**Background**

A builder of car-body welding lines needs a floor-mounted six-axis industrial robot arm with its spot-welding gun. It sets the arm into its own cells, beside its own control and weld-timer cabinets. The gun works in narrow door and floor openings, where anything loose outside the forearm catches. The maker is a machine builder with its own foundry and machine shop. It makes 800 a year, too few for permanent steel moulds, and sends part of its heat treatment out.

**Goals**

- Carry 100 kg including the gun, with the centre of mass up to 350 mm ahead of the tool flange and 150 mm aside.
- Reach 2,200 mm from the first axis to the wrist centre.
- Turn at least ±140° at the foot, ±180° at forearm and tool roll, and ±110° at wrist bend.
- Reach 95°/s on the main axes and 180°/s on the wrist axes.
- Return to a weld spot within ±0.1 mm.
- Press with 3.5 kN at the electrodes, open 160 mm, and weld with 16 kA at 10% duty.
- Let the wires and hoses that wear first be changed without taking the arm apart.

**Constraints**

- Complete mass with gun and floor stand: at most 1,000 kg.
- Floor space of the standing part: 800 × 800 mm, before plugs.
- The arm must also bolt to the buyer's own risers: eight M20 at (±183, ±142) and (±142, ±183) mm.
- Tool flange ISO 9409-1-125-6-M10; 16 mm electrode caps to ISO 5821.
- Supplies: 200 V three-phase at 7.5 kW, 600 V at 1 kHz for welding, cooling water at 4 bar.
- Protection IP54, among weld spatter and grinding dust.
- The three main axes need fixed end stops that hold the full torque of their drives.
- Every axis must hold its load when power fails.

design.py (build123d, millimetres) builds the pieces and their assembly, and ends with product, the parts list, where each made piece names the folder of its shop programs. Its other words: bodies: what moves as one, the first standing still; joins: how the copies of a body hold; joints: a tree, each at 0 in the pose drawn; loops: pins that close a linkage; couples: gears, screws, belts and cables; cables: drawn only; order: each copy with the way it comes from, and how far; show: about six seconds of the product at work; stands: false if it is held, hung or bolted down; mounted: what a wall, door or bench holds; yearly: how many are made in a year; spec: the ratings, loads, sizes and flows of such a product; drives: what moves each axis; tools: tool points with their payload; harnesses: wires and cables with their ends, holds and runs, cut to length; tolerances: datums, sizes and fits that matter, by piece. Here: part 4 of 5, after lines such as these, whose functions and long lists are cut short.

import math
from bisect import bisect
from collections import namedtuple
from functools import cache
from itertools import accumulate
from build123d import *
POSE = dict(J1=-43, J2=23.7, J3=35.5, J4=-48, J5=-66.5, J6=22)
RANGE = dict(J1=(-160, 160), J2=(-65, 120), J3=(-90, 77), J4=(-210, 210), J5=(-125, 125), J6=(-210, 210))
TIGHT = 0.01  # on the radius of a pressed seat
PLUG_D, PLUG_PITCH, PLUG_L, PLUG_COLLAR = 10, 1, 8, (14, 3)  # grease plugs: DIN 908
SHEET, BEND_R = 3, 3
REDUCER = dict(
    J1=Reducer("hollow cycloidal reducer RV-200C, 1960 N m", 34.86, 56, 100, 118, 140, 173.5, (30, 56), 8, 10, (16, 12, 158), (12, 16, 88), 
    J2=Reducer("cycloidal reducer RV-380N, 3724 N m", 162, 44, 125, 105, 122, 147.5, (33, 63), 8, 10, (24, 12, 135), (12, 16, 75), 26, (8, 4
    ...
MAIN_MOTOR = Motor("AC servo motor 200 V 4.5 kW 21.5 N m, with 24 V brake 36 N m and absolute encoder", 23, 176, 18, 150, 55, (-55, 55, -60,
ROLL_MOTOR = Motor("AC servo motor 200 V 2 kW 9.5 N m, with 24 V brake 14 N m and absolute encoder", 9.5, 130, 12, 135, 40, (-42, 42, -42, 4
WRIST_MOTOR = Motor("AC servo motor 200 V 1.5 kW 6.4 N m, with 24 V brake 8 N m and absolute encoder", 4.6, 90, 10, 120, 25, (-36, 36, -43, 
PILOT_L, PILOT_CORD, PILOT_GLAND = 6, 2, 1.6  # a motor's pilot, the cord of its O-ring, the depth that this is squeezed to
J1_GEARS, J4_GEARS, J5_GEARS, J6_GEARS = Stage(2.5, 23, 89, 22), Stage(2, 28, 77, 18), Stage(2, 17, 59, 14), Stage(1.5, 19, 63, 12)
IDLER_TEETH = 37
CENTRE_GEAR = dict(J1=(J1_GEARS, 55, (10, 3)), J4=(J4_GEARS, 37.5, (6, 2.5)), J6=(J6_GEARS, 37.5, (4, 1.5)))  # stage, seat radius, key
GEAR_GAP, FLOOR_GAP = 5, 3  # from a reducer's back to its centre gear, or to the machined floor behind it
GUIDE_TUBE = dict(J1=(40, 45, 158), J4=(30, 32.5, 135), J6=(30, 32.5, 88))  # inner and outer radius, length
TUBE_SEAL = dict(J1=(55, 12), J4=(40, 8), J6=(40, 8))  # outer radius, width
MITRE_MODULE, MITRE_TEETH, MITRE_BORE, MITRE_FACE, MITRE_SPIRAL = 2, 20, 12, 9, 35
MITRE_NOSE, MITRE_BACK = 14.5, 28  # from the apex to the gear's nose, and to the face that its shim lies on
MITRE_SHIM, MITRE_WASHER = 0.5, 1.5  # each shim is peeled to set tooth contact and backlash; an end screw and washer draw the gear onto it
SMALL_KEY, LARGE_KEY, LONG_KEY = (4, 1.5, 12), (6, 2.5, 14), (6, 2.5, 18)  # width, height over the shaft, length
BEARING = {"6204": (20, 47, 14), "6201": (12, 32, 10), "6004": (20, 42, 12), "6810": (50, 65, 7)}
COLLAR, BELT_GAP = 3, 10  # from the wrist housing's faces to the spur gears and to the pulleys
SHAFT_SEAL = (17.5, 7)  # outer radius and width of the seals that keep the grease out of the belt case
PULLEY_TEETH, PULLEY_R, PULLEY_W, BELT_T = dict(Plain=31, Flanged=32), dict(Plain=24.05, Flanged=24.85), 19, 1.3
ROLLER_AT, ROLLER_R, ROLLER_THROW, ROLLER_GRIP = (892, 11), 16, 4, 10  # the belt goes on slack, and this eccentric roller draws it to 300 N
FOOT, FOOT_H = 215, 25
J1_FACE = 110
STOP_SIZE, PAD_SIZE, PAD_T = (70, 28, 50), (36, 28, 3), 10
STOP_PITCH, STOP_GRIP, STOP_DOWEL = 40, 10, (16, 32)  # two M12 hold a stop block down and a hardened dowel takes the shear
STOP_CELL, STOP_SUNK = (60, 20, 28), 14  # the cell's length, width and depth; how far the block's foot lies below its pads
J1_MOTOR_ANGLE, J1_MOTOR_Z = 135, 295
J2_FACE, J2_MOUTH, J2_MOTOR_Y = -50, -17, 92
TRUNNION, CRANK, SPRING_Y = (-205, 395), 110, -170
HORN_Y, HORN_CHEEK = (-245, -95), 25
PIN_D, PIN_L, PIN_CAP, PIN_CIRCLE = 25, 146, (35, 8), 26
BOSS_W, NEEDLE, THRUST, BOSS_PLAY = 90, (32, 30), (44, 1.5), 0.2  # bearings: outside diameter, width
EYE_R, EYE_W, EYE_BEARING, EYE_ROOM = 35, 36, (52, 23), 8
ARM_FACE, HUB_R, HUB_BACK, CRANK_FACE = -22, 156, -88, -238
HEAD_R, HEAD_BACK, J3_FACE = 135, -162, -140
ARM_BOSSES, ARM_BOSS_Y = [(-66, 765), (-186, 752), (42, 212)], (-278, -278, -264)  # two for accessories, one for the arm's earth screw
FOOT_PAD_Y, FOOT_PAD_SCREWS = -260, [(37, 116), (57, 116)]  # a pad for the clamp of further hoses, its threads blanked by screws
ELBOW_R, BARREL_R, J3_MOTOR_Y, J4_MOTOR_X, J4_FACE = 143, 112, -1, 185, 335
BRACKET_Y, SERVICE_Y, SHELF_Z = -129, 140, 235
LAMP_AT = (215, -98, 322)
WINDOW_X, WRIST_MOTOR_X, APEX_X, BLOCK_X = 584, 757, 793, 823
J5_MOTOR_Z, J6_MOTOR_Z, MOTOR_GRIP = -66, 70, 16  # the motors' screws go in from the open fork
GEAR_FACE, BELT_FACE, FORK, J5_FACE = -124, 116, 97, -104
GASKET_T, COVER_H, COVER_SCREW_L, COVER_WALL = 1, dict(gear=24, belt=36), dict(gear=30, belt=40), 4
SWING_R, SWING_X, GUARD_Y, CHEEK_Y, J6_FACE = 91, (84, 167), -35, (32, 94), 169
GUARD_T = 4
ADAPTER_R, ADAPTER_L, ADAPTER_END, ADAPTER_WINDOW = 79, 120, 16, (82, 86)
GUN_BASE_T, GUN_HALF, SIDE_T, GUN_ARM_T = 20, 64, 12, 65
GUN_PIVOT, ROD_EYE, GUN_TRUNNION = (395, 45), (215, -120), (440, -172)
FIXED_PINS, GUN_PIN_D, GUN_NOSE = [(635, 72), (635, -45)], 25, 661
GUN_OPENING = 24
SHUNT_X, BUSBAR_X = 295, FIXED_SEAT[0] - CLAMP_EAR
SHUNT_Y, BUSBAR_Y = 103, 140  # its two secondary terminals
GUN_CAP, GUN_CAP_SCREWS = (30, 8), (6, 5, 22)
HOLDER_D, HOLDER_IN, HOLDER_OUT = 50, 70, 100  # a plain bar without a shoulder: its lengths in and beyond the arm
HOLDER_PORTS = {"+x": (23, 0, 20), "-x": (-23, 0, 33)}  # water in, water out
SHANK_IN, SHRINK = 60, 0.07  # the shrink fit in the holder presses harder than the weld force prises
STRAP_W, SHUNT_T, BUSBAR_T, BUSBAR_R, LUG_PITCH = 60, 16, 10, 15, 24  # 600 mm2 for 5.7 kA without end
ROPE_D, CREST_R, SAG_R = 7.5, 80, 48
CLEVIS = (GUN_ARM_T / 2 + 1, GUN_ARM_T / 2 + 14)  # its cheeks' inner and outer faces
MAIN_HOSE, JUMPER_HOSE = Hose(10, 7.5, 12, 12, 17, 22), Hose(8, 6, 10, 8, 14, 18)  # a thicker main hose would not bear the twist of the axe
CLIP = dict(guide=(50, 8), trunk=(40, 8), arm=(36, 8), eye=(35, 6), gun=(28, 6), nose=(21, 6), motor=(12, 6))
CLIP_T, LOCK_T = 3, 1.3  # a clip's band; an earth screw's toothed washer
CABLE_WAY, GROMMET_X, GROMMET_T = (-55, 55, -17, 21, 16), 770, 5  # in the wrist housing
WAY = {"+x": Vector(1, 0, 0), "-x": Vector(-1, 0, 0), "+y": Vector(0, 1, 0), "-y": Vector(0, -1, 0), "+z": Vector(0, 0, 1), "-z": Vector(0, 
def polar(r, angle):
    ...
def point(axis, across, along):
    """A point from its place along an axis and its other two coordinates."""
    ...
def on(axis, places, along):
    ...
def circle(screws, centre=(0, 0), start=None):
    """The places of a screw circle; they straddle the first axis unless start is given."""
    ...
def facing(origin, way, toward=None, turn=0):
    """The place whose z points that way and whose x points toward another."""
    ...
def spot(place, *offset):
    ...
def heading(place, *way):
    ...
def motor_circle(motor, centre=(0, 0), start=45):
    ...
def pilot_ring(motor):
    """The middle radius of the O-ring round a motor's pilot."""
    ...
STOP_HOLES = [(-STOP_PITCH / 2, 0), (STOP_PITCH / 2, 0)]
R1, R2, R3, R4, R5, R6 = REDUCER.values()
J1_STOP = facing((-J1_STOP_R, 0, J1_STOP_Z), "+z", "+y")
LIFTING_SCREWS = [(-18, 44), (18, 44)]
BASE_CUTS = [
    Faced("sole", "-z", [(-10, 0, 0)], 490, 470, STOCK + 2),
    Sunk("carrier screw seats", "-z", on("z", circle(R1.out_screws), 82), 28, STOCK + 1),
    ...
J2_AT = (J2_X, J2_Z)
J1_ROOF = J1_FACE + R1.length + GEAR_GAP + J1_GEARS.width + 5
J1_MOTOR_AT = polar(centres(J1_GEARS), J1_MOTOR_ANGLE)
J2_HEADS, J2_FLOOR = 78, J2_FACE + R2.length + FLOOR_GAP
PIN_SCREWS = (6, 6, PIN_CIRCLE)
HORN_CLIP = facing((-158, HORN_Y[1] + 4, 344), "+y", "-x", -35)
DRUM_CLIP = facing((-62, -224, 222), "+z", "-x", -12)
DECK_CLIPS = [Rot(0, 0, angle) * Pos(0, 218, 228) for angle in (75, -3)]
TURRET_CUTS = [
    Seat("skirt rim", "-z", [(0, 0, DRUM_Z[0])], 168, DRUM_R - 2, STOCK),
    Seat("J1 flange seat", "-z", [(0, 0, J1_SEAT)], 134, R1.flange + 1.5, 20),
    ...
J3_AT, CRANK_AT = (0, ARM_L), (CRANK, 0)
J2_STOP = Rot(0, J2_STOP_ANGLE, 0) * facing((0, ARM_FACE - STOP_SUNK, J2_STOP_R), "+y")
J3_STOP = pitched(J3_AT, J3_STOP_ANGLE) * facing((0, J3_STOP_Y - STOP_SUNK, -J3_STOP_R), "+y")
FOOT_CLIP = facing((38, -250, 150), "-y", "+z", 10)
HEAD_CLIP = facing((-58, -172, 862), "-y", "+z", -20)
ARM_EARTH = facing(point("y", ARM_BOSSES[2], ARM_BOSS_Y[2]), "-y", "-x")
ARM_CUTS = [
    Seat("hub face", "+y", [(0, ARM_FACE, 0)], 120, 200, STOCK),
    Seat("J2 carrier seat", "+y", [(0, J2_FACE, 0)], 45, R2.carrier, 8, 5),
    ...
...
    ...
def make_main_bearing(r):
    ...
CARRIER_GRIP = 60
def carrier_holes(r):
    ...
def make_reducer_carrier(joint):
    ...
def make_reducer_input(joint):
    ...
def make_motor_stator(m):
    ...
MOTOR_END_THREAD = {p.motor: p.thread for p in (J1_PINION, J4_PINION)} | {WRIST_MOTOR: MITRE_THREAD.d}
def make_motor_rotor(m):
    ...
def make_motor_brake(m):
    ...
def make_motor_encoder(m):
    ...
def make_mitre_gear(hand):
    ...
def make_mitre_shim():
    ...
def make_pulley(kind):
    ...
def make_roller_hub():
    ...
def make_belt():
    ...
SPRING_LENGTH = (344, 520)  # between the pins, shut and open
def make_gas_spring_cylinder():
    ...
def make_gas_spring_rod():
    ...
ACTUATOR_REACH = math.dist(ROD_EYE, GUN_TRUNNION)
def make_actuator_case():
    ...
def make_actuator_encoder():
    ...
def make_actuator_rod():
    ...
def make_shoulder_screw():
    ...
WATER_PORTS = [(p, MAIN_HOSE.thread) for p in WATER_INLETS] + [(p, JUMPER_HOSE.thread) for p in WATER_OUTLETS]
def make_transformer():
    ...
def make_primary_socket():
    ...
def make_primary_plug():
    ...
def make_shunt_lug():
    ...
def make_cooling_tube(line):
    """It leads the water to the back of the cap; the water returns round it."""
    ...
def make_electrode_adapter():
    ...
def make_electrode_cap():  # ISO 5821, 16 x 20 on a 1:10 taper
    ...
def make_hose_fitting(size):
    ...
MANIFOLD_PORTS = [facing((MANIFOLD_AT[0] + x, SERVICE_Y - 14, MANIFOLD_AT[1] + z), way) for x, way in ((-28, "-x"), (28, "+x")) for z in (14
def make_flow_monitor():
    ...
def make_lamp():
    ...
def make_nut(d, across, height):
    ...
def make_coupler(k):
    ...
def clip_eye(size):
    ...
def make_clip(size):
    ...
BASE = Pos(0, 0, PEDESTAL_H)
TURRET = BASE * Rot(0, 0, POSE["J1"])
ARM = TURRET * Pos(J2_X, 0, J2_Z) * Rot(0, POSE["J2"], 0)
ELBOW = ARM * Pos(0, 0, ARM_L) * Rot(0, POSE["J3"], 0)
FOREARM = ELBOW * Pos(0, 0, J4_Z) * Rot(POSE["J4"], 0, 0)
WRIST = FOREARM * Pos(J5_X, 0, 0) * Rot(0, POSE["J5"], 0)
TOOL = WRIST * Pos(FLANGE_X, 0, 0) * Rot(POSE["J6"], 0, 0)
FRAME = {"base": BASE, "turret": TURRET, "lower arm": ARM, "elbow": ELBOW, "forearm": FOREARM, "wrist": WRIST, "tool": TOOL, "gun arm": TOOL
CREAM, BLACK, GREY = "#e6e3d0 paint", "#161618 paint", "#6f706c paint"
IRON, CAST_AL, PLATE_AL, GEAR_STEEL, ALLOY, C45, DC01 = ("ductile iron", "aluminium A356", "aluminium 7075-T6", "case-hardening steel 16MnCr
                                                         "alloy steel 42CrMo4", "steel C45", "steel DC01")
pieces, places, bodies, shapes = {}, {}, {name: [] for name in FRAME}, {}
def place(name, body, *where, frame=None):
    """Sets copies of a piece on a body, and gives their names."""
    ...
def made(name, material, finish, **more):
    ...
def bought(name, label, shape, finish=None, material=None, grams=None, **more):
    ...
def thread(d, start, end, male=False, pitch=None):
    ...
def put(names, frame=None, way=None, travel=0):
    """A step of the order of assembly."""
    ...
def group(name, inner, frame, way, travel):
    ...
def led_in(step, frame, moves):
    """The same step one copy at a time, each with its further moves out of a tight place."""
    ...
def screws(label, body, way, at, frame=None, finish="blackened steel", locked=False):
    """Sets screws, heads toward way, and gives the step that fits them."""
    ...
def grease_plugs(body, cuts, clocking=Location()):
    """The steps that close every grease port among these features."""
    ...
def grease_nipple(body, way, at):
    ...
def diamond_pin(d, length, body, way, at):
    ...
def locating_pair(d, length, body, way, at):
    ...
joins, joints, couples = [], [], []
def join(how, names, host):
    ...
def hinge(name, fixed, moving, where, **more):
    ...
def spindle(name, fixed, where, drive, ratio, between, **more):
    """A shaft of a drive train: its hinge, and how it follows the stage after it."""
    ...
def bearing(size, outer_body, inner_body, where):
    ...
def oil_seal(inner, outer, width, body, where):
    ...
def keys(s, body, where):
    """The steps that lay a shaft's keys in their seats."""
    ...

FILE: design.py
def mitre_gear(hand, body, where, travel=20):
    """A spiral mitre gear, and the steps that slide it onto its key over a shim and screw it fast."""
    label = f"carburised and lapped spiral mitre bevel gear, {hand} hand, module 2, 20 teeth, face 9, bore 12 with keyway"
    gear = place(bought(f"Mitre gear {hand}", label, (make_mitre_gear, 1 if hand == "right" else -1), "steel", GEAR_STEEL), body, frame=where)
    shim = bought("Mitre shim", "laminated peel shim 12.2 x 23 x 0.8 with key notch, peeled to about 0.5", (make_mitre_shim,), "stainless steel", "stainless steel 304")
    washer = bought("Mitre washer", "shaft end washer 4.3 x 16 x 1.5", (ring, 2.15, 8, -MITRE_WASHER, 0), "blackened steel", C45)
    return gear, [put(place(shim, body, Pos(0, 0, MITRE_BACK), frame=where), where, "-z", travel), put(gear, where, "-z", travel),
                  put(place(washer, body, Pos(0, 0, MITRE_NOSE), frame=where), where, "-z", travel),
                  {**screws("ISO7380 M4x10", body, "-z", [(0, 0, MITRE_NOSE - MITRE_WASHER)], where), "travel": travel}]


Unit = namedtuple("Unit", "fixed moving input steps")


def reducer(joint, where, case_body, carrier_body, input_body, turn=0):
    """A reducer with its main bearings, seal, O-ring and, if it is hollow, its centre gear and guide tube."""
    r = REDUCER[joint]
    label, grams, (front, back, width) = f"{r.label}, ratio {r.ratio:g}", 1000 * r.kg, races(r)
    tapped = [thread(r.out_screws[1], (*p, 0), (*p, 2.1 * r.out_screws[1])) for p in carrier_holes(r)]
    case_threads = {"threads": [thread(12, (*p, r.flange_z[1]), (*p, r.flange_z[0])) for p in circle(r.case_screws)]} if r is R2 else {}
    case = place(bought(f"{joint} reducer case", label, (make_reducer_case, r), CREAM if joint in ("J3", "J5") else "blackened steel", ALLOY, 0.37 * grams, **case_threads), case_body, frame=where)
    carrier = place(bought(f"{joint} reducer carrier", label, (make_reducer_carrier, joint), "steel", ALLOY, 0.49 * grams, **({} if r is R2 else {"threads": tapped})), carrier_body, frame=where)
    drive = place(bought(f"{joint} reducer input", label, (make_reducer_input, joint), "steel", GEAR_STEEL), input_body, Rot(0, 0, turn), frame=where)
    mains = place(bought(f"{joint} main bearing", label, (make_main_bearing, r), "chrome", "bearing steel 100Cr6"), case_body, Pos(0, 0, front), Pos(0, 0, back - width), frame=where)
    seal = join("press", oil_seal(r.carrier, r.carrier + r.race, 1.2 * r.race, case_body, where * Pos(0, 0, r.nose)), case)
    o_ring = place(bought(f"{joint} O-ring", f"ORING {2 * r.barrel - 5}x3", (make_o_ring, r.barrel - 1, 3), material="rubber NBR"), case_body, Pos(0, 0, r.flange_z[1] + 8), frame=where)
    order = [put(case + carrier + drive + mains), put(seal, where, "-z", 30), put(o_ring, where, "+z", r.length - r.flange_z[1])]
    if joint in CENTRE_GEAR:
        gear = join("press", place(made(f"{joint} centre gear", GEAR_STEEL, "steel"), input_body, Pos(0, 0, r.length + GEAR_GAP) * Rot(0, 0, turn), frame=where), drive)
        tube = join("press", place(made(f"{joint} guide tube", "stainless steel 304", "stainless steel"), carrier_body, frame=where), carrier)
        # The tube is pressed in while the carrier's bare back lies on the anvil; the gear then slides on warm, at 150 C, and spares the bearings.
        order += [put(tube, where, "-z", GUIDE_TUBE[joint][2] + 5), put(gear, where, "+z", GUIDE_TUBE[joint][2] - r.length)]
    return Unit(case, carrier, drive, order)


def tube_seal(joint, body, where, host):
    return join("press", oil_seal(GUIDE_TUBE[joint][1], *TUBE_SEAL[joint], body, FRAME[body] * where), host)


def bell_mouth(joint, body, where, travel):
    mouth = place(made(f"{joint} bell mouth", "acetal (POM)", "black plastic"), body, Pos(0, 0, GUIDE_TUBE[joint][2]), frame=where)
    return put(join("snap", mouth, [f"{joint} guide tube-1"]), where, "+z", travel)  # it goes on warm, at 100 C


def motor(name, m, where, body, rotor_body):
    grams, end = 1000 * m.kg, MOTOR_END_THREAD.get(m)
    tapped = {"threads": [thread(m.thread, (*p, 0), (*p, -m.plate)) for p in motor_circle(m)]} if m is WRIST_MOTOR else {}
    stator = place(bought(f"{name} stator", m.label, (make_motor_stator, m), BLACK, "aluminium A380", 0.62 * grams, **tapped), body, frame=where)
    threads = {"threads": [thread(end, (0, 0, m.shaft_l), (0, 0, m.shaft_l - 2.5 * end))]} if end else {}
    rotor = place(bought(f"{name} rotor", m.label, (make_motor_rotor, m), "steel", C45, **threads), rotor_body, frame=where)
    brake = place(bought(f"{name} brake", m.label, (make_motor_brake, m), "zinc steel", C45), body, frame=where)
    encoder = place(bought(f"{name} encoder", m.label, (make_motor_encoder, m), "green plastic", "PBT-GF30"), body, frame=where)
    return Unit(stator, rotor, None, [put(stator + rotor + brake + encoder)])


def motor_o_ring(name, m, body):
    """The step that lays the O-ring under the newest motor of that name."""
    where, r = places[f"{name} stator"][-1], pilot_ring(m)
    o_ring = bought(f"{name} O-ring", f"ORING {2 * r - PILOT_CORD:g}x{PILOT_CORD}", (make_o_ring, r, PILOT_CORD), material="rubber NBR")
    return put(place(o_ring, body, Pos(0, 0, PILOT_GLAND / 2), frame=where), where, "-z", 5)


def turn_last(name, angle):
    """Turns the newest copy about its axis, and gives its new place."""
    places[name][-1] *= Rot(0, 0, angle)
    return places[name][-1]


def motor_pinion(name, p, rotor, body, length):
    gear = place(made(name, GEAR_STEEL, "steel"), body, frame=rotor)
    return gear, [put(gear, rotor, "+z", 50), screws(f"ISO4762 M{p.thread}x{length}", body, "+z", [(0, 0, p.motor.shaft_l + p.web)], rotor)]


def stop(body, where, host):
    (d, length), frame = STOP_DOWEL, FRAME[body] * where
    dowel = bought("Stop dowel", f"hardened dowel pin ISO 8734 {d} m6 x {length}", (make_dowel, d + TIGHT, length), "steel", "bearing steel 100Cr6")
    block = place(made("Stop block", "mild steel S235", CREAM), body, where)
    sides = [where * facing((s * STOP_SIZE[0] / 2, 0, STOP_SUNK + PAD_SIZE[0] / 2), way, "+z") for s, way in ((1, "+x"), (-1, "-x"))]
    pads = join("glue", place(made("Stop pad", "TPU", "#a8702e rubber"), body, *sides), block)
    return [put(join("press", place(dowel, body, where * Pos(0, 0, -length / 2)), host), frame, "+z", 25),
            *group(f"stop {len(places['Stop block'])}", [put(block), put(pads[:1], frame, "+x", 10), put(pads[1:], frame, "-x", 10)], frame, "+z", 40),
            {**screws("ISO4762 M12x30", body, "+z", on("z", STOP_HOLES, STOP_GRIP), frame), "travel": 75}]


holds, earths = {}, {}


def earth_screw(name, body, where, travel=15):
    """The steps that fit a screw for an earth wire's ring, on a toothed washer."""
    washer = place(bought("Earth lock washer", "toothed contact washer NF E25-511, 6.1 x 14 x 1.3", (ring, 3.05, 7, 0, LOCK_T), "zinc steel", "spring steel"), body, where)
    earths[name], = place(bought("Earth screw", "ISO4762 M6x12", (make_screw, "ISO4762 M6x12"), "zinc steel"), body, where * Pos(0, 0, LOCK_T))
    return [put(names, FRAME[body] * where, "+z", travel) for names in (washer, [earths[name]])]


def clip(hold, size, body, where, length=16, way_out=()):
    d, m = CLIP[size]
    name = place(bought(f"Cable clip {d}", f"rubber-lined P-clip DIN 3016, {d} mm", (make_clip, size), "zinc steel", DC01, 2 * d), body, where)
    frame = FRAME[body] * where
    if hold:
        holds[hold] = {"by": name[0], "at": spot(frame, 0, *clip_eye(size)), "along": heading(frame, 1, 0, 0)}
    return [put(name, frame, "+z", 20), *led_in(screws(f"ISO4762 M{m}x{length}", body, "+z", [(0, 0, CLIP_T)], frame), frame, [way_out])]


def fittings(size, body, *where, kind="Hose"):
    label = f"push-in {kind.lower()} fitting M{size.thread} with sealant-coated thread, for {size.d} mm water hose"
    name = bought(f"{kind} fitting {size.d}", label, (make_hose_fitting, size), "brass", "brass C360", threads=[thread(size.thread, (0, 0, 0), (0, 0, -size.reach), True)])
    return [put(place(name, body, p), FRAME[body] * p, "+z", size.reach + 2) for p in where]


for joint, (fixed, moving), way in zip(POSE, zip(FRAME, list(FRAME)[1:]), ("+z", "+y", "+y", "+x", "+y", "+x")):
    hinge(joint, fixed, moving, FRAME[moving] * facing((0, 0, 0), way), range=[limit - POSE[joint] for limit in RANGE[joint]])

# ---------------------------------------------------------------- J1
pedestal, base = place(made("Pedestal", "cast iron", CREAM), "base"), place(made("Base", IRON, CREAM), "base")
turret = place(made("Turret", IRON, CREAM), "turret")
j1_axis = TURRET * Pos(0, 0, J1_FACE)
j1 = reducer("J1", j1_axis, "turret", "base", "J1 input", J1_MOTOR_ANGLE)
turn_last("J1 reducer carrier", -POSE["J1"])
m1 = motor("Main motor", MAIN_MOTOR, TURRET * facing((*J1_MOTOR_AT, J1_MOTOR_Z), "-z", turn=-J1_MOTOR_ANGLE + 90), "turret", "J1 rotor")
m1_axis = turn_last("Main motor rotor", -90)
j1_pinion, j1_pinion_steps = motor_pinion("J1 pinion", J1_PINION, m1_axis, "J1 rotor", 25)
spindle("J1 input", "turret", j1_axis, "J1", R1.ratio, j1.input + j1.moving, unit=True)
spindle("J1 rotor", "turret", m1_axis, "J1 input", J1_GEARS.wheel / J1_GEARS.pinion, j1_pinion + ["J1 centre gear-1"])
order = [
    put(turret), put(tube_seal("J1", "turret", facing((0, 0, J1_ROOF + TUBE_SEAL["J1"][1]), "-z"), turret), BASE, "-z", 120),
    *group("J1 reducer", j1.steps, BASE, "-z", 130),
    screws("ISO4762 M12x45", "turret", "-z", on("z", circle(R1.case_screws), J1_FACE + R1.flange_z[0]), finish=CREAM),
    *group("base", [put(base), *stop("base", J1_STOP, base)], BASE, "-z", 80),
    screws("ISO4762 M16x55", "base", "-z", on("z", circle(R1.out_screws), 82)),
    *(screws("ISO4762 M16x20", "base", way, on("y", LIFTING_SCREWS, y)) for way, y in (("-y", -FOOT), ("+y", FOOT))),
    *grease_plugs("turret", TURRET_CUTS), *grease_plugs("base", BASE_CUTS), bell_mouth("J1", "base", j1_axis, 60),
    *clip("horn", "trunk", "turret", HORN_CLIP), *clip("drum", "arm", "turret", DRUM_CLIP, way_out=[(200, 0, 0)]),
    *clip("deck 1", "motor", "turret", DECK_CLIPS[0], 12), *clip("deck 2", "motor", "turret", DECK_CLIPS[1], 12),
    motor_o_ring("Main motor", MAIN_MOTOR, "turret"), *group("J1 motor", m1.steps + j1_pinion_steps, TURRET, "+z", 100),
    screws("ISO4762 M12x35", "turret", "+z", on("z", motor_circle(MAIN_MOTOR, J1_MOTOR_AT, 0), J1_MOTOR_Z + MAIN_MOTOR.plate))]

# ---------------------------------------------------------------- J2 and its balancer
lower_arm = place(made("Lower arm", IRON, CREAM), "lower arm")
j2_axis = TURRET * facing(point("y", J2_AT, J2_FACE), "+y")
j2 = reducer("J2", j2_axis, "turret", "lower arm", "J2 rotor")
turn_last("J2 reducer carrier", POSE["J2"])
m2 = motor("Main motor", MAIN_MOTOR, TURRET * facing(point("y", J2_AT, J2_MOTOR_Y), "-y"), "turret", "J2 rotor")
spindle("J2 rotor", "turret", j2_axis, "J2", R2.ratio, j2.input + j2.moving, unit=True)
trunnion, crank_pin = spot(TURRET, *point("y", TRUNNION, SPRING_Y)), spot(ARM, *point("y", CRANK_AT, SPRING_Y))
SPRING = Location(Plane(trunnion, x_dir=crank_pin - trunnion, z_dir=(crank_pin - trunnion).cross(heading(TURRET, 0, 1, 0))))
spring_length = (crank_pin - trunnion).length
GAS_SPRING = "nitrogen gas spring balancer 22 kN, stroke 176"
spring = (place(bought("Gas spring cylinder", GAS_SPRING, (make_gas_spring_cylinder,), "#2c2c30 paint", C45, 9500), "balancer", frame=SPRING)
          + place(bought("Gas spring rod", GAS_SPRING, (make_gas_spring_rod,), "chrome", ALLOY, 2900), "balancer rod", Pos(spring_length, 0, 0), frame=SPRING))
RACE_STEEL, EYE = "bearing steel 100Cr6", facing((spring_length, EYE_BEARING[1] / 2, 0), "-y")
needle = bought("Needle bearing", "sealed drawn-cup needle roller bearing HK 2530, 25 x 32 x 30", (ring, PIN_D / 2 + TIGHT, NEEDLE[0] / 2, -NEEDLE[1], 0), "steel", RACE_STEEL, 47)
thrust = bought("Thrust washer", "PTFE-lined thrust washer 26 x 44 x 1.5", (ring, 13, THRUST[0] / 2, 0, THRUST[1]), "bronze", "phosphor bronze")
ROLLER_BEARING = "sealed spherical roller bearing 2205-2RS, 25 x 52 x 23"
eye_rings = (join("press", place(bought("Eye bearing outer ring", ROLLER_BEARING, (ring, 16.05, EYE_BEARING[0] / 2, 0, EYE_BEARING[1]), "steel", RACE_STEEL), "balancer rod", EYE, frame=SPRING), spring[1:])
             + place(bought("Eye bearing inner ring", ROLLER_BEARING, (ring, PIN_D / 2, 16, 0, EYE_BEARING[1]), "steel", RACE_STEEL), "balancer rod", EYE, frame=SPRING))
spring_steps, thrust_washers = [put(spring), put(eye_rings, SPRING, "-y", 35)], []
for way in ("-y", "+y"):
    spring_steps.append(put(join("press", place(needle, "balancer", facing(WAY[way] * (BOSS_W / 2 - 1), way), frame=SPRING), spring), SPRING, way, 35))
    thrust_washers += place(thrust, "turret", facing(WAY[way] * (BOSS_W / 2 + BOSS_PLAY), way), frame=SPRING)
hinge("balancer swing", "turret", "balancer", SPRING * facing((0, 0, 0), "+y"), range=[-22, 14])
joints.append({"name": "balancer stroke", "type": "slide", "on": "balancer", "moves": "balancer rod", "at": crank_pin, "axis": heading(SPRING, 1, 0, 0),
               "range": [length - spring_length for length in SPRING_LENGTH]})
loops = [{"between": ["balancer rod", "lower arm"], "at": crank_pin, "axis": heading(ARM, 0, 1, 0)}]


def balancer_pin(body, centre, y):
    pin = place(made("Balancer pin", ALLOY, CREAM), body, facing(point("y", centre, y), "-y"))
    return [put(pin, FRAME[body], "-y", PIN_L + 5), screws("ISO4762 M6x20", body, "-y", on("y", circle(PIN_SCREWS, centre), y - PIN_CAP[1]), finish=CREAM),
            grease_nipple(body, "-y", point("y", centre, y - PIN_CAP[1]))]


order += [
    *group("lower arm", [
        put(lower_arm), *stop("lower arm", J2_STOP, lower_arm), *stop("lower arm", J3_STOP, lower_arm),
        *clip("foot", "arm", "lower arm", FOOT_CLIP), *clip("head", "arm", "lower arm", HEAD_CLIP),
        screws("ISO4762 M8x10", "lower arm", "-y", on("y", ARM_BOSSES[:2], ARM_BOSS_Y[0]) + on("y", FOOT_PAD_SCREWS, FOOT_PAD_Y), finish=CREAM),
        *grease_plugs("lower arm", ARM_CUTS), *earth_screw("arm earth", "lower arm", ARM_EARTH),
        *group("J2 reducer", j2.steps, ARM, "+y", 60),
        screws("ISO4762 M16x80", "lower arm", "+y", on("y", circle(R2.out_screws), J2_FACE + CARRIER_GRIP))], TURRET, "-y", 330),
    screws("ISO4762 M12x90", "turret", "+y", on("y", circle(R2.case_screws, J2_AT), J2_HEADS)),
    motor_o_ring("Main motor", MAIN_MOTOR, "turret"), put(m2.steps[0]["put"], TURRET, "+y", 70),
    screws("ISO4762 M12x30", "turret", "+y", on("y", motor_circle(MAIN_MOTOR, J2_AT), J2_MOTOR_Y + MAIN_MOTOR.plate)),
    *group("balancer", spring_steps, SPRING, "-x", 600), put(thrust_washers, TURRET, "+z", 80),
    *balancer_pin("turret", TRUNNION, HORN_Y[0]), *balancer_pin("lower arm", CRANK_AT, CRANK_FACE)]

# ---------------------------------------------------------------- J3 and J4
elbow = place(made("Elbow housing", CAST_AL, CREAM), "elbow")
j3_axis, j4_axis = ELBOW * facing((0, J3_FACE, 0), "+y"), ELBOW * facing(point("x", J4_AT, J4_FACE), "-x", "-z")
j3 = reducer("J3", j3_axis, "elbow", "lower arm", "J3 rotor")
turn_last("J3 reducer carrier", -POSE["J3"])
m3 = motor("Main motor", MAIN_MOTOR, ELBOW * facing((0, J3_MOTOR_Y, 0), "-y", turn=-90), "elbow", "J3 rotor")
turn_last("Main motor rotor", 90)
spindle("J3 rotor", "elbow", j3_axis, "J3", -R3.ratio, j3.input + j3.moving, unit=True)
j4 = reducer("J4", j4_axis, "elbow", "forearm", "J4 input")
turn_last("J4 reducer carrier", -POSE["J4"])
m4 = motor("J4 motor", ROLL_MOTOR, ELBOW * facing(point("x", J4_MOTOR_AT, J4_MOTOR_X), "+x", "+z"), "elbow", "J4 rotor")
m4_axis = turn_last("J4 motor rotor", 180)
j4_pinion, j4_pinion_steps = motor_pinion("J4 pinion", J4_PINION, m4_axis, "J4 rotor", 25)
spindle("J4 input", "elbow", j4_axis, "J4", R4.ratio, j4.input + j4.moving, unit=True)
spindle("J4 rotor", "elbow", m4_axis, "J4 input", J4_GEARS.wheel / J4_GEARS.pinion, j4_pinion + ["J4 centre gear-1"])
LAMP = "orange LED signal lamp 24 V 2 W with M22 nut"
lamp = place(bought("Lamp", LAMP, (make_lamp,), "#ff5a14 plastic", "PC", 70, threads=[thread(22, (0, 0, 0), (0, 0, -24), True, 1.5)]), "elbow", facing(LAMP_AT, "+x"))
lamp_nut = place(bought("Lamp nut", "panel nut M22 x 1.5", (make_nut, 22, 28, 6), "black plastic", "PA6", threads=[thread(22, (0, 0, 0), (0, 0, 6), pitch=1.5)]), "elbow",
                 facing(Vector(LAMP_AT) - (SHEET, 0, 0), "-x"))
flow_threads = [thread(5, point("y", p, SERVICE_Y), point("y", p, SERVICE_Y - 11)) for p in MANIFOLD_SCREWS] + [thread(MAIN_HOSE.thread, p.position, spot(p, 0, 0, -15)) for p in MANIFOLD_PORTS]
flow_monitor = place(bought("Water flow monitor", "two-line cooling water flow monitor 6 l/min, with 24 V contact", (make_flow_monitor,), "aluminium", "aluminium 6061-T6", threads=flow_threads), "elbow")
COUPLER_LABEL = "heavy-duty modular {} size 24B IP65 with gland, 2 weld contacts 630 V 200 A, 20 motor and 21 screened signal contacts"
coupler_threads = [thread(5, (*p, 0), (*p, 7)) for p in COUPLER_FEET] + [thread(6, (*p, COUPLER_H[0]), (*p, COUPLER_H[0] - 12)) for p in COUPLER_LOCKS]
coupler = [place(bought(f"Elbow {half}", COUPLER_LABEL.format(half), (make_coupler, k), "#8b8d8c paint", "aluminium A380", 650, **more), "elbow", COUPLER)
           for k, (half, more) in enumerate((("socket", {"threads": coupler_threads}), ("plug", {})))]
order += [
    *group("elbow", [
        put(elbow), *group("J3 reducer", j3.steps, ELBOW, "-y", 110),
        screws("ISO4762 M10x45", "elbow", "-y", on("y", circle(R3.case_screws), J3_FACE + R3.flange_z[0]), finish=CREAM),
        put(tube_seal("J4", "elbow", facing(point("x", J4_AT, J4_WALL - TUBE_SEAL["J4"][1]), "+x"), elbow), ELBOW, "+x", 90),
        *group("J4 reducer", j4.steps, ELBOW, "+x", 100),
        screws("ISO4762 M8x35", "elbow", "+x", on("x", circle(R4.case_screws, J4_AT), J4_FACE - R4.flange_z[0])),
        *grease_plugs("elbow", ELBOW_CUTS), bell_mouth("J4", "forearm", j4_axis, 60), *earth_screw("elbow earth", "elbow", ELBOW_EARTH),
        *clip(None, "guide", "elbow", ELBOW_CLIP)], ELBOW, "+y", 80),
    screws("ISO4762 M12x45", "lower arm", "-y", on("y", circle(R3.out_screws, J3_AT), HEAD_BACK), finish=CREAM),
    motor_o_ring("Main motor", MAIN_MOTOR, "elbow"), put(m3.steps[0]["put"], ELBOW, "+y", 100),
    screws("ISO4762 M12x35", "elbow", "+y", on("y", motor_circle(MAIN_MOTOR), J3_MOTOR_Y + MAIN_MOTOR.plate), locked=True),  # the lock seals these through holes
    motor_o_ring("J4 motor", ROLL_MOTOR, "elbow"), *group("J4 motor", m4.steps + j4_pinion_steps, ELBOW, "-x", 140),
    screws("ISO4762 M8x30", "elbow", "-x", on("x", motor_circle(ROLL_MOTOR, J4_MOTOR_AT), J4_MOTOR_X - ROLL_MOTOR.plate)),
    put(place(made("Cable shelf", DC01, CREAM), "elbow"), ELBOW, "-y", 110), put(place(made("Lamp bracket", DC01, CREAM), "elbow"), ELBOW, "-y", 80),
    screws("ISO4762 M8x20", "elbow", "-y", on("y", BRACKET_SCREWS, BRACKET_Y - 2 * SHEET)),
    put(lamp, ELBOW, "+x", 30), put(lamp_nut, ELBOW, "-x", 30), *clip("shelf", "arm", "elbow", SHELF_CLIP),
    *led_in(put(place(bought("Nut M8", "ISO4032 M8", (make_nut, 8, 13, 6.8)), "elbow", SHELF_CLIP * facing((0, 0, -SHEET), "-z")), ELBOW, "-z", 12), ELBOW, [[(-250, 0, 0)]]),
    *group("service plate", [
        put(flow_monitor), *(flow_fittings := fittings(MAIN_HOSE, "elbow", *MANIFOLD_PORTS)), put(place(made("Service plate", DC01, CREAM), "elbow"), ELBOW, "+y", 50),
        screws("ISO7380 M5x12", "elbow", "+y", on("y", MANIFOLD_SCREWS, SERVICE_Y + SHEET))], ELBOW, "+y", 80),
    *group("coupler", [
        put(coupler[0]), put(place(made("Coupler bracket", DC01, CREAM), "elbow"), ELBOW, "+z", 20),
        screws("ISO7380 M5x10", "elbow", "-z", on("z", COUPLER_FEET, -SHEET), ELBOW * COUPLER)], ELBOW, "+y", 40),
    screws("ISO4762 M8x20", "elbow", "+y", on("y", SERVICE_SCREWS, SERVICE_Y + 2 * SHEET)),
    put(coupler[1], ELBOW, "-z", 20), screws("ISO4762 M6x20", "elbow", "+z", on("z", COUPLER_LOCKS, COUPLER_H[0] + 12), ELBOW * COUPLER, locked=True),
    put(place(made("Forearm tube", CAST_AL, BLACK), "forearm", TUBE_CLOCKING), FOREARM, "+x", 60),
    screws("ISO7380 M6x10", "forearm", "-z", TUBE_STUDS, FOREARM * TUBE_CLOCKING, "zinc steel"), *grease_plugs("forearm", TUBE_CUTS, TUBE_CLOCKING),
    screws("ISO4762 M10x40", "forearm", "+x", on("x", circle(R4.out_screws), TUBE_FLOOR))]

# ---------------------------------------------------------------- J5 and J6
wrist_housing, wrist_body = place(made("Wrist housing", CAST_AL, CREAM), "forearm"), place(made("Wrist body", CAST_AL, CREAM), "wrist")
MESH = 180 / MITRE_TEETH


def mitre_shaft(name, s, stem, shoulder, fixed, where, material):
    """A shaft with two bearings and their spacers, built on the bench."""
    own = place(made(name, material, "steel"), name, frame=where)
    width = BEARING["6204"][2]
    outer, inner = (bearing("6204", fixed, name, where * Pos(0, 0, z)) for z in (shoulder - width, MITRE_BACK))
    join("press", [outer[1], inner[1]], own)
    join("press", inner[:1], wrist_body if fixed == "wrist" else wrist_housing)
    spacers = [put(place(made(f"{stem} {kind}", C45, "steel"), body, Pos(0, 0, MITRE_BACK + width), frame=where), where, "-z", shoulder)
               for kind, body in (("inner spacer", name), ("spacer", fixed))]
    return own, [put(own), put(outer, where, "-z", shoulder), *spacers, put(inner, where, "-z", 40), *keys(s, name, where)]


def sealing_cap(d, body, where, host):
    name = bought(f"Sealing cap {d}", f"rubber-covered sealing cap {d} x 4", (ring, 0, d / 2, -4, 0), "black rubber", "rubber NBR")
    return put(join("press", place(name, body, where), host), FRAME[body] * where, "+z", 8)


def circlip(body, where, travel):
    name = bought("Circlip 47", "internal retaining ring DIN 472 47 x 1.75", (make_circlip,), "blackened steel", "spring steel", flexible=True)
    return put(place(name, body, where), FRAME[body] * where, "+z", travel)


def pulley(kind, body, where, seat):
    """A pulley, and the steps that put it on and set its screws: one on the key and, in the plain pulley, one on the shaft."""
    tips, middle, where = {"+x": MITRE_BORE / 2 + SMALL_KEY[1]} | ({"+y": MITRE_SEAT} if kind == "Plain" else {}), Vector(0, 0, PULLEY_W / 2), where * Pos(0, 0, seat)
    name = bought(f"{kind} pulley", f"{kind.lower()} timing belt pulley AT5, {PULLEY_TEETH[kind]} teeth, bore 12 with keyway", (make_pulley, kind), "aluminium", PLATE_AL,
                  threads=[thread(4, middle + WAY[way] * PULLEY_R[kind], middle + WAY[way] * tip) for way, tip in tips.items()])
    own = place(name, body, frame=where)
    return own, [put(own, where, "+z", 25), *(screws("ISO4026 M4x10", body, way, [middle + WAY[way] * (tip + 10)], where) for way, tip in tips.items())]


def wrist_motor(joint, z, toward, rotor_turn, way_out):
    unit = motor("Wrist motor", WRIST_MOTOR, FOREARM * facing((WRIST_MOTOR_X, 0, z), "+x", toward), "forearm", f"{joint} rotor")
    axis = turn_last("Wrist motor rotor", rotor_turn)
    gear, gear_steps = mitre_gear("left", f"{joint} rotor", axis * facing((0, 0, APEX_X - WRIST_MOTOR_X), "-z"))
    holes, out = motor_circle(WRIST_MOTOR, (0, z)), WAY[way_out]
    return unit, axis, gear, [
        {"group": f"{joint} motor", "steps": unit.steps + gear_steps},
        {"put": [f"@{joint} motor"], "path": [heading(FOREARM, -26, 0, 0), heading(FOREARM, *(out * 110))]},
        {**screws("ISO4762 M6x25", "forearm", "+x", on("x", holes, WRIST_MOTOR_X + MOTOR_GRIP)), "travel": 80},
        sealing_cap(WRIST_MOTOR.pilot, "forearm", facing((BLOCK_X - 1, 0, z), "+x"), wrist_housing)]


j5_axis, j6_axis = WRIST * facing((0, J5_FACE, 0), "+y"), WRIST * facing((J6_FACE, 0, 0), "-x")
j5 = reducer("J5", j5_axis, "wrist", "forearm", "J5 input", -TRAIN_ANGLE - POSE["J5"])
turn_last("J5 reducer carrier", -POSE["J5"])
j6 = reducer("J6", j6_axis, "wrist", "tool", "J6 input")
turn_last("J6 reducer carrier", -POSE["J6"])
wheel_axis, j5_cross, *idler_axes = (FOREARM * facing(point("y", p, 0), "-y", turn=TRAIN_ANGLE) for p in (J5_AT, J5_APEX, *IDLERS))
j6_cross, knuckle_axis = FOREARM * facing(point("y", J6_APEX, 0), "+y", turn=MESH), WRIST * facing((0, J6_SHAFT_Y, 0), "+y", turn=MESH)
j6_pinion_axis = WRIST * facing((0, J6_SHAFT_Y, 0), "+x")

j5_pinion, j5_cross_steps = mitre_shaft("J5 pinion shaft", J5_PINION_SHAFT, "J5 cross", -GEAR_FACE, "forearm", j5_cross, GEAR_STEEL)

belt_shaft, j6_cross_steps = mitre_shaft("J6 belt shaft", J6_BELT_SHAFT, "J6 cross", BELT_SHOULDER, "forearm", j6_cross, ALLOY)
j6_pinion, j6_pinion_steps = mitre_shaft("J6 pinion shaft", J6_PINION_SHAFT, "J6 pinion", J6_SHOULDER, "wrist", j6_pinion_axis, GEAR_STEEL)
j5_mitre, j5_mitre_steps = mitre_gear("right", "J5 pinion shaft", j5_cross)
j6_mitre, j6_mitre_steps = mitre_gear("right", "J6 belt shaft", j6_cross)
pinion_mitre, pinion_mitre_steps = mitre_gear("right", "J6 pinion shaft", j6_pinion_axis, 85)  # fitted down the bore, after the circlip
m5, m5_axis, m5_mitre, m5_steps = wrist_motor("J5", J5_MOTOR_Z, "-y", TRAIN_ANGLE - MESH, "-z")
m6, m6_axis, m6_mitre, m6_steps = wrist_motor("J6", J6_MOTOR_Z, "+y", 0, "+z")

input_shaft = place(made("J5 input shaft", ALLOY, "steel"), "J5 input", frame=wheel_axis)
j5_wheel = place(made("J5 wheel", GEAR_STEEL, "steel"), "J5 input", Pos(0, 0, WHEEL_Y), frame=wheel_axis)
wheel_washer = place(bought("Wheel washer", "hardened shaft end washer 6.4 x 25 x 3", (ring, 3.2, WHEEL_WASHER[0], 0, WHEEL_WASHER[1]), "blackened steel", C45),
                     "J5 input", Pos(0, 0, WHEEL_SEAT[1]), frame=wheel_axis)
input_bearing = bearing("6204", "forearm", "J5 input", wheel_axis * Pos(0, 0, -J5_FACE))  # between the reducer's carrier and a circlip
join("press", input_bearing[:1], wrist_housing)
join("press", input_bearing[1:], input_shaft)
idlers, idler_steps = [], []
for k, axis in enumerate(idler_axes, 1):
    pin = join("press", place(made("Idler pin", ALLOY, "steel"), "forearm", Pos(0, 0, -GEAR_FACE), frame=axis), wrist_housing)
    idlers += place(made("Idler gear", GEAR_STEEL, "steel"), f"idler {k}", Pos(0, 0, WHEEL_Y), frame=axis)
    rings = bearing("6201", f"idler {k}", "forearm", axis * Pos(0, 0, WHEEL_Y))
    join("press", rings[:1], idlers[-1:])
    idler_steps += [put(pin, axis, "+z", 20), *group(f"idler {k}", [put(idlers[-1:]), put(rings, axis, "-z", 15)], axis, "+z", 25),
                    screws("ISO7380 M8x10", "forearm", "+z", [(0, 0, WHEEL_Y + BEARING["6201"][2])], axis)]

support = place(made("Support trunnion", C45, "steel"), "forearm", facing(point("y", J5_AT, BELT_FACE), "+y"))
support_bearing = bearing("6810", "wrist", "forearm", WRIST * facing((0, CHEEK_Y[1], 0), "-y"))
join("press", support_bearing[:1], wrist_body)
knuckle = place(made("J6 knuckle shaft", ALLOY, "steel"), "J6 knuckle shaft", frame=knuckle_axis)
# The knuckle shaft's outer bearing lies in the dry belt case, and is sealed and greased for life.
knuckle_inner, knuckle_outer = (bearing(size, "forearm", "J6 knuckle shaft", knuckle_axis * Pos(0, 0, z)) for size, z in (("6004", MITRE_BACK), ("6204-2RS", KNUCKLE_SHOULDER - BEARING["6204"][2])))
knuckle_sleeve = place(made("J6 knuckle sleeve", ALLOY, "steel"), "J6 knuckle shaft", Pos(0, 0, KNUCKLE_SEAL), frame=knuckle_axis)
knuckle_seal = join("press", oil_seal(12.5, *SHAFT_SEAL, "forearm", knuckle_axis * facing((0, 0, KNUCKLE_SEAL + SHAFT_SEAL[1] + 0.2), "-z")), support)
seal_carrier = join("press", place(made("Seal carrier", "aluminium 6061-T6", "aluminium"), "forearm", Pos(0, 0, BELT_SHOULDER), frame=j6_cross), wrist_housing)
belt_seal = join("press", oil_seal(12.5, *SHAFT_SEAL, "forearm", j6_cross * facing((0, 0, BELT_FACE), "-z")), seal_carrier)
join("press", [knuckle_inner[1], knuckle_outer[1]], knuckle)
knuckle_mitre, knuckle_mitre_steps = mitre_gear("left", "J6 knuckle shaft", knuckle_axis)
# The plain pulley slides on by hand, as its shaft is already in the housing; the flanged one is pressed on at the bench.
plain_pulley, plain_pulley_steps = pulley("Plain", "J6 belt shaft", j6_cross, PULLEY_Y)
flanged_pulley, flanged_pulley_steps = pulley("Flanged", "J6 knuckle shaft", knuckle_axis, PULLEY_Y - J6_SHAFT_Y)
pulleys = plain_pulley + join("press", flanged_pulley, knuckle)
ROLLER, roller_axis = "eccentric belt tension roller 32 x 19 on sealed ball bearings", FOREARM * facing(point("y", ROLLER_AT, BELT_FACE), "+y")
roller = (place(bought("Tension roller hub", ROLLER, (make_roller_hub,), "steel", C45), "forearm", frame=roller_axis)
          + place(bought("Tension roller ring", ROLLER, (ring, 11.03, ROLLER_R, BELT_GAP, BELT_GAP + PULLEY_W), "aluminium", PLATE_AL), "tension roller", frame=roller_axis))
belt = place(bought("Timing belt", "timing belt AT5 610 x 16, steel cord", (make_belt,), "black rubber", "rubber"), "forearm")

spindle("J5 input", "forearm", wheel_axis, "J5", R5.ratio - 1, j5.input + j5.fixed, unit=True)  # its case is the output
spindle("idler 2", "forearm", idler_axes[1], "J5 input", -J5_GEARS.wheel / IDLER_TEETH, idlers[1:] + j5_wheel)
spindle("idler 1", "forearm", idler_axes[0], "idler 2", -1, idlers)
spindle("J5 pinion shaft", "forearm", j5_cross, "idler 1", -IDLER_TEETH / J5_GEARS.pinion, j5_pinion + idlers[:1])
spindle("J5 rotor", "forearm", m5_axis, "J5 pinion shaft", 1, m5_mitre + j5_mitre)
spindle("J6 input", "wrist", j6_axis, "J6", R6.ratio, j6.input + j6.moving, unit=True)
spindle("J6 pinion shaft", "wrist", j6_pinion_axis, "J6 input", J6_GEARS.wheel / J6_GEARS.pinion, j6_pinion + ["J6 centre gear-1"])
spindle("J6 knuckle shaft", "wrist", knuckle_axis, "J6 pinion shaft", -1, knuckle_mitre + pinion_mitre)
spindle("J6 belt shaft", "forearm", j6_cross, "J6 knuckle shaft", None, pulleys, belt=belt[0])
spindle("tension roller", "forearm", roller_axis, "J6 belt shaft", None, [roller[1], pulleys[0]], belt=belt[0])
spindle("J6 rotor", "forearm", m6_axis, "J6 belt shaft", 1, m6_mitre + j6_mitre)


def retainer(apex, face, way):
    plate_name = place(made("Bearing retainer", DC01, "zinc steel"), "forearm", facing(point("y", apex, face), way))
    return [put(plate_name, FOREARM, "-x", 12), screws("ISO7380 M5x12", "forearm", way, [p + WAY[way] * SHEET for p in on("y", retainer_screws(apex), face)])]


def cover_steps(name, cover, way):
    seal = place(made(f"{name} gasket", "rubber NBR", "black rubber"), "forearm", facing((0, cover.face + GASKET_T * (cover.side < 0), 0), "-y"))
    return [put(seal, FOREARM, way, 30), put(place(made(name, CAST_AL, BLACK), "forearm"), FOREARM, way, 30),
            screws(f"ISO7380 M5x{cover.screw_l}", "forearm", way, cover_heads(cover))]


grommet = join("glue", place(made("Cable grommet", "rubber NBR", "black rubber"), "forearm", facing((GROMMET_X, 0, 0), "+x")), wrist_housing)
order += [
    *group("wrist housing", [
        put(wrist_housing), put(grommet, FOREARM, "+x", 60), *earth_screw("forearm earth", "forearm", FOREARM_EARTH),
        *led_in(put(place(made("Forearm cable bracket", DC01, "zinc steel"), "forearm"), FOREARM, "+x", 5), FOREARM, [[(0, -40, 0), (-60, 0, 0)]]),
        *led_in(screws("ISO4762 M5x16", "forearm", "+x", on("x", TIE_BRACKET_SCREWS, RING_FACE + SHEET), locked=True), FOREARM, [[(80, -60, 0), (0, 0, 160)]] * 2),
        *group("J5 cross shaft", j5_cross_steps + j5_mitre_steps, FOREARM, "-y", 120), *retainer(J5_APEX, GEAR_FACE, "-y"),
        *group("J6 cross shaft", j6_cross_steps + j6_mitre_steps, FOREARM, "+y", 120),
        *group("belt shaft seal", [put(seal_carrier), put(belt_seal, FOREARM, "+y", 10)], FOREARM, "+y", 45), *retainer(J6_APEX, BELT_FACE, "+y")], FOREARM, "+x", 90),
    {**screws("ISO4762 M8x40", "forearm", "+x", on("x", TUBE_SCREWS, RING_FACE), locked=True), "travel": 320},  # the fork is still empty, for these and the motors' screws
    *m5_steps, *m6_steps,
    *group("wrist body", [
        put(wrist_body), put(support_bearing, WRIST, "+y", 12),
        *group("J6 pinion shaft", j6_pinion_steps, WRIST, "-x", 170), circlip("wrist", facing((MITRE_BACK, J6_SHAFT_Y, 0), "-x", "-y"), 85), *pinion_mitre_steps,
        sealing_cap(47, "wrist", facing((CHEEK_BACK + 1, J6_SHAFT_Y, 0), "-x"), wrist_body),
        put(tube_seal("J6", "wrist", facing((J6_WALL - TUBE_SEAL["J6"][1], 0, 0), "+x"), wrist_body), WRIST, "+x", 90),
        *group("J6 reducer", j6.steps, WRIST, "+x", 100),
        screws("ISO4762 M6x25", "wrist", "+x", on("x", circle(R6.case_screws), J6_FACE - R6.flange_z[0])),
        *group("J5 reducer", j5.steps, WRIST, "-y", 60),
        screws("ISO4762 M8x30", "wrist", "-y", on("y", circle(R5.case_screws), J5_FACE + R5.flange_z[0])),
        *grease_plugs("wrist", SWING_CUTS),
        put(place(made("Cable shoe", "acetal (POM)", "black plastic"), "wrist", *SHOES), WRIST, "-x", 180),
        {**screws("ISO7380 M5x16", "wrist", "-x", [p - (6, 0, 0) for p in SHOE_THREADS], locked=True), "travel": 30},
        put(place(made("Cable guard", "acetal (POM)", "black plastic"), "wrist", facing((0, GUARD_Y + GUARD_T, 0), "-y")), WRIST, "-x", 190),
        screws("ISO7380 M5x12", "wrist", "+y", on("y", GUARD_SCREWS, GUARD_Y + GUARD_T))], FOREARM, "+x", 200),
    put(join("press", locating_pair(8, 30, "forearm", "+y", on("y", J5_DOWELS, GEAR_FACE)), wrist_housing), FOREARM, "-y", 35),
    screws("ISO4762 M8x25", "forearm", "-y", on("y", J5_SCREWS, GEAR_FACE + 7)),
    *group("support", [  # built up on the shaft, whose end stands on the anvil for each pressing
        put(knuckle), put(knuckle_outer, knuckle_axis, "-z", KNUCKLE_SHOULDER), *keys(J6_KNUCKLE_SHAFT, "J6 knuckle shaft", knuckle_axis), *flanged_pulley_steps,
        put(knuckle_sleeve, knuckle_axis, "-z", 40), *group("trunnion", [put(support), put(knuckle_seal, knuckle_axis, "+z", 25)], knuckle_axis, "-z", KNUCKLE_SHOULDER),
        put(knuckle_inner, knuckle_axis, "-z", 40), *knuckle_mitre_steps], FOREARM, "+y", 50),
    screws("ISO7380 M5x16", "forearm", "+y", on("y", circle(SUPPORT_SCREWS, J5_AT), BELT_FACE)),
    *group("J5 input shaft", [put(input_shaft), put(input_bearing, wheel_axis, "-z", 45), *keys(J5_INPUT_SHAFT, "J5 input", wheel_axis)], FOREARM, "-y", 60),
    circlip("forearm", facing(point("y", J5_AT, J5_CIRCLIP_Y), "-y"), 30), put(j5_wheel, wheel_axis, "+z", 20), put(wheel_washer, wheel_axis, "+z", 10),
    screws("ISO7380 M6x16", "J5 input", "+z", [(0, 0, WHEEL_SEAT[1] + WHEEL_WASHER[1])], wheel_axis, locked=True),
    *idler_steps, *cover_steps("Gear cover", GEAR_SIDE, "-y"),
    *plain_pulley_steps,
    {"put": belt, "in_place": "wound"},  # endless: hooked over the flanged pulley and slid onto the plain one
    put(roller, FOREARM, "+y", 30), screws("ISO4762 M6x20", "forearm", "+y", on("y", ROLLER_SCREW, BELT_FACE + ROLLER_GRIP), locked=True),
    *cover_steps("Belt cover", BELT_SIDE, "+y"), *grease_plugs("forearm", WRIST_CUTS)]

# ---------------------------------------------------------------- flange, adapter and gun
tool_flange = place(made("Tool flange", ALLOY, "blackened steel"), "tool", facing((0, 0, 0), "+x"))
rim_plug = place(bought("Flange grease plug", "taper screw plug DIN 906 M8 x 1 with sealant-coated thread", (make_rim_plug,), "zinc steel", C45,
                        threads=[thread(RIM_PLUG[0], (0, 0, 0), (0, 0, -RIM_PLUG[1]), True, PLUG_PITCH)]), "tool", facing((0, 0, 0), "+x") * facing(J6_OUTLET, "-x"))
adapter = place(made("Adapter", CAST_AL, CREAM), "tool")
side_plates = place(made("Gun side plate", PLATE_AL, GREY), "tool", Pos(0, 0, -GUN_TOP), Pos(0, 0, GUN_HALF))
ACTUATOR = TOOL * Location(Plane((*GUN_TRUNNION, 0), x_dir=Vector(GUN_TRUNNION) - Vector(ROD_EYE)))
SERVO_ROD = "servo gun actuator 200 V 1.5 kW, roller screw 10 kN, stroke 100, with 24 V brake and absolute encoder"
CLEVIS_THREAD = [(0, 0, -z) for z in CLEVIS]
actuator = (place(bought("Gun actuator case", SERVO_ROD, (make_actuator_case,), "#8b8d8c paint", "aluminium 6061-T6", 9500), "gun actuator", frame=ACTUATOR)
            + place(bought("Gun actuator rod", SERVO_ROD, (make_actuator_rod,), "chrome", ALLOY, 1900, threads=[thread(12, *CLEVIS_THREAD)]), "gun rod", Pos(-ACTUATOR_REACH, 0, 0), frame=ACTUATOR))
encoder_cover = place(bought("Gun actuator encoder", SERVO_ROD, (make_actuator_encoder,), "black plastic", "PBT-GF30"), "gun actuator", frame=ACTUATOR)
transformer_threads = ([thread(8, p, p - (0, 18, 0)) for p in TERMINALS]
                       + [thread(8, (*p, s * GUN_HALF), (*p, s * (GUN_HALF - 22))) for p in TRANSFORMER_SCREWS for s in (-1, 1)]
                       + [thread(d, p.position, spot(p, 0, 0, -d - 3)) for p, d in WATER_PORTS])
INVERTER_TRANSFORMER = "water-cooled inverter weld transformer 600 V, 90 kVA at 50% duty, 11 V, 18 kA at 10% duty, with touch-proof IP67 primary socket"
transformer = (place(bought("Weld transformer", INVERTER_TRANSFORMER, (make_transformer,), "#55574f paint", "aluminium A380", 23000, threads=transformer_threads), "tool")
               + place(bought("Primary socket", INVERTER_TRANSFORMER, (make_primary_socket,), "black plastic", "PA6-GF30 V0"), "tool", PRIMARY))
primary_plug = place(bought("Primary plug", "flat touch-proof weld primary plug IP67, 3 crimp contacts 690 V 150 A for 35 mm2", (make_primary_plug,), "black plastic", "PA6-GF30 V0", 250), "tool", PRIMARY)
LUGS = {"tool": facing(point("y", TERMINAL_SCREWS[0], SHUNT_Y), "+y", "+x"), "gun arm": facing((SHUNT_X, SHUNT_SCREWS[0], 0), "+x", "+y")}
shunt = [place(bought("Shunt lug", "flexible copper rope shunt 600 mm2 with pressed, tinned lugs", (make_shunt_lug,), "tin", "copper"), body, lug) for body, lug in LUGS.items()]
rope_start, rope_end = (spot(lug, -LUG_PITCH / 2, 0, SHUNT_T / 2) for lug in LUGS.values())
rope_slope = math.degrees(math.asin((rope_start.X - rope_end.X - SAG_R) / (CREST_R + SAG_R)))
crest_centre = rope_start - (0, CREST_R)
sag_centre = crest_centre + polar(CREST_R + SAG_R, 90 + rope_slope)
rope_way = [("tool", rope_start, 180), ("tool", crest_centre + polar(CREST_R, 90 + rope_slope), 180 + rope_slope),
            *(("gun arm", sag_centre + polar(SAG_R, angle + 90), angle) for angle in (180, 135, 90)), ("gun arm", rope_end, 90)]
rope_places = [(side * ROPE_D / 2, (k + 0.5) * ROPE_D - STRAP_W / 2) for side in (-1, 1) for k in range(round(STRAP_W / ROPE_D))]
shunt_ropes = [{"d": ROPE_D, "finish": "copper", "through": [[body, spot(TOOL, *(p + (*polar(layer, angle + 90), across))), heading(TOOL, *polar(1, angle))] for body, p, angle in rope_way]}
               for layer, across in rope_places]
hinge("gun opening", "tool", "gun arm", TOOL * Pos(*GUN_PIVOT), range=[0, GUN_OPENING + 1])
hinge("actuator swing", "tool", "gun actuator", ACTUATOR, range=[0, 18])
eye_open = Vector(GUN_PIVOT) + (Vector(ROD_EYE) - Vector(GUN_PIVOT)).rotate(Axis.Z, GUN_OPENING)
GUN_STROKE = round(ACTUATOR_REACH - (eye_open - Vector(GUN_TRUNNION)).length)
joints.append({"name": "gun", "type": "slide", "on": "gun actuator", "moves": "gun rod", "at": spot(TOOL, *ROD_EYE), "axis": heading(ACTUATOR, 1, 0, 0), "range": [0, GUN_STROKE]})
loops.append({"between": ["gun rod", "gun arm"], "at": spot(TOOL, *ROD_EYE), "axis": heading(TOOL, 0, 0, 1)})
holder_fittings = []


def gun_arm(side, body, seat, pins, insulator, line):
    """An arm with its insulators, holder, shank and electrode."""
    arm = place(made(f"{side} gun arm", PLATE_AL, "tin"), body, Pos(0, 0, -GUN_ARM_T / 2))
    inner = [put(arm)]
    for out, z in (("+z", GUN_ARM_T / 2), ("-z", -GUN_ARM_T / 2)):
        bushes = place(made(insulator, "phenolic laminate", "#6b4423 plastic"), body, *(facing((*p, z), out) for p in pins))
        inner.append(put(join("press", bushes, arm), TOOL, out, 36))
    socket, tip = facing((*seat, 0), "+y", "+z"), Location(shank_end(line))
    holder = join("clamp", place(made("Electrode holder", "copper", "copper"), body, socket), arm)
    tube = join("press", place(made(f"{side} shank", "copper", "copper"), body), holder)
    feed = join("press", place(bought(f"{side} cooling tube", "PTFE hose 6 x 5, cut to length", (make_cooling_tube, line), "white plastic", "PTFE", flexible=True), body), holder)
    taper = join("press", place(bought("Cap adapter", "electrode cap adapter CuCrZr, 1:10 tapers 16 x 20 and 12 x 8", (make_electrode_adapter,), "copper", "copper"), body, tip), tube)
    cap = join("press", place(bought("Electrode cap", "electrode cap ISO 5821 16 x 20 CuCrZr", (make_electrode_cap,), "copper", "copper"), body, tip), taper)
    ports = fittings(JUMPER_HOSE, body, *(socket * facing(at, out) for out, at in HOLDER_PORTS.items()))
    holder_fittings.extend(ports)
    electrode = [put(holder), put(tube, TOOL, "+y", SHANK_IN + 5), {"put": feed, "in_place": "threaded"}, put(taper, TOOL * tip, "+z", 55), put(cap, TOOL * tip, "+z", 15), *ports]
    return [*inner, *group(f"{side.lower()} electrode", electrode, TOOL, "+y", HOLDER_IN + 5), screws("ISO4762 M10x55", body, "+z", on("z", pinch_screws(seat), GUN_ARM_T / 2))]


def bearing_cap(name, at, way, s):
    return [put(place(made(name, "aluminium 6061-T6", GREY), "tool", facing((*at, s * GUN_TOP), way)), TOOL, way, 5),
            screws("ISO4762 M5x16", "tool", way, on("z", circle(GUN_CAP_SCREWS, at), s * (GUN_TOP + GUN_CAP[1])), finish="zinc steel")]


def side_plate_steps(k, way, s):
    bush = bought("Trunnion bush", "bronze bush ISO 4379 20 x 26 x 12", (ring, 10.02, 13 + TIGHT, 0, SIDE_T), "bronze", "phosphor bronze")
    washers = place(bought("Washer M12", "hardened clamping washer DIN 6340, 13 x 35 x 5", (ring, 6.5, 17.5, 0, 5), "zinc steel", C45), "tool", *(facing((*p, s * GUN_TOP), way) for p in FIXED_PINS))
    return [put(join("press", place(bush, "tool", facing((*GUN_TRUNNION, s * GUN_HALF), way)), side_plates[k:]), TOOL, way, 15), put(washers, TOOL, way, 5),
            screws("ISO4762 M12x25", "tool", way, on("z", FIXED_PINS, s * (GUN_TOP + 5))),
            *bearing_cap("Pivot cap", GUN_PIVOT, way, s), screws("ISO4762 M10x25", "tool", way, on("z", [GUN_PIVOT], s * (GUN_TOP + GUN_CAP[1]))),
            screws("ISO4762 M8x30", "tool", way, on("z", TRANSFORMER_SCREWS, s * GUN_TOP))]


eye_bush = place(bought("Rod eye bush", "insulating composite bush 16 x 20 x 66.6", (ring, 8.02, 10 + TIGHT, 0.2 - CLEVIS[0], CLEVIS[0] - 0.2), "#27408b plastic", "PA6-GF30"),
                 "gun arm", Pos(*ROD_EYE))
eye_screw = place(bought("Shoulder screw", "shoulder screw ISO 7379 16 x 80, M12", (make_shoulder_screw,), "blackened steel", ALLOY,
                         threads=[thread(12, *CLEVIS_THREAD, True)]), "gun rod", Pos(*ROD_EYE), frame=TOOL)
fixed_pins = join("press", place(made("Fixed arm pin", ALLOY, "steel"), "tool", *(Pos(*p) for p in FIXED_PINS)), side_plates)
gun_base = place(made("Gun base", PLATE_AL, GREY), "tool", facing((ADAPTER_L, 0, 0), "+x"))
side_dowel = bought("Side plate dowel", "hardened pull-out dowel pin ISO 8735 10 m6 x 30", (make_dowel, 10 + TIGHT, 30, 6), "steel", RACE_STEEL)
order += [
    put(tool_flange, TOOL, "+x", 20), screws("ISO4762 M8x20", "tool", "+x", on("x", circle(R6.out_screws), -9)), put(rim_plug, TOOL, "-y", 12),
    put(join("press", diamond_pin(10, 20, "tool", "+x", *on("x", TOOL_DOWEL, -10)), tool_flange), TOOL, "+x", 15),
    put(adapter, TOOL, "+x", 20), screws("ISO4762 M10x30", "tool", "+x", on("x", TOOL_SCREWS, ADAPTER_END)),
    put(join("press", locating_pair(10, 20, "tool", "+x", on("x", GUN_DOWELS, ADAPTER_L - 10)), adapter), TOOL, "+x", 15),
    put(gun_base, TOOL, "+x", 20),
    screws("ISO4762 M10x35", "tool", "+x", on("x", GUN_SCREWS, ADAPTER_L + GUN_BASE_T)),
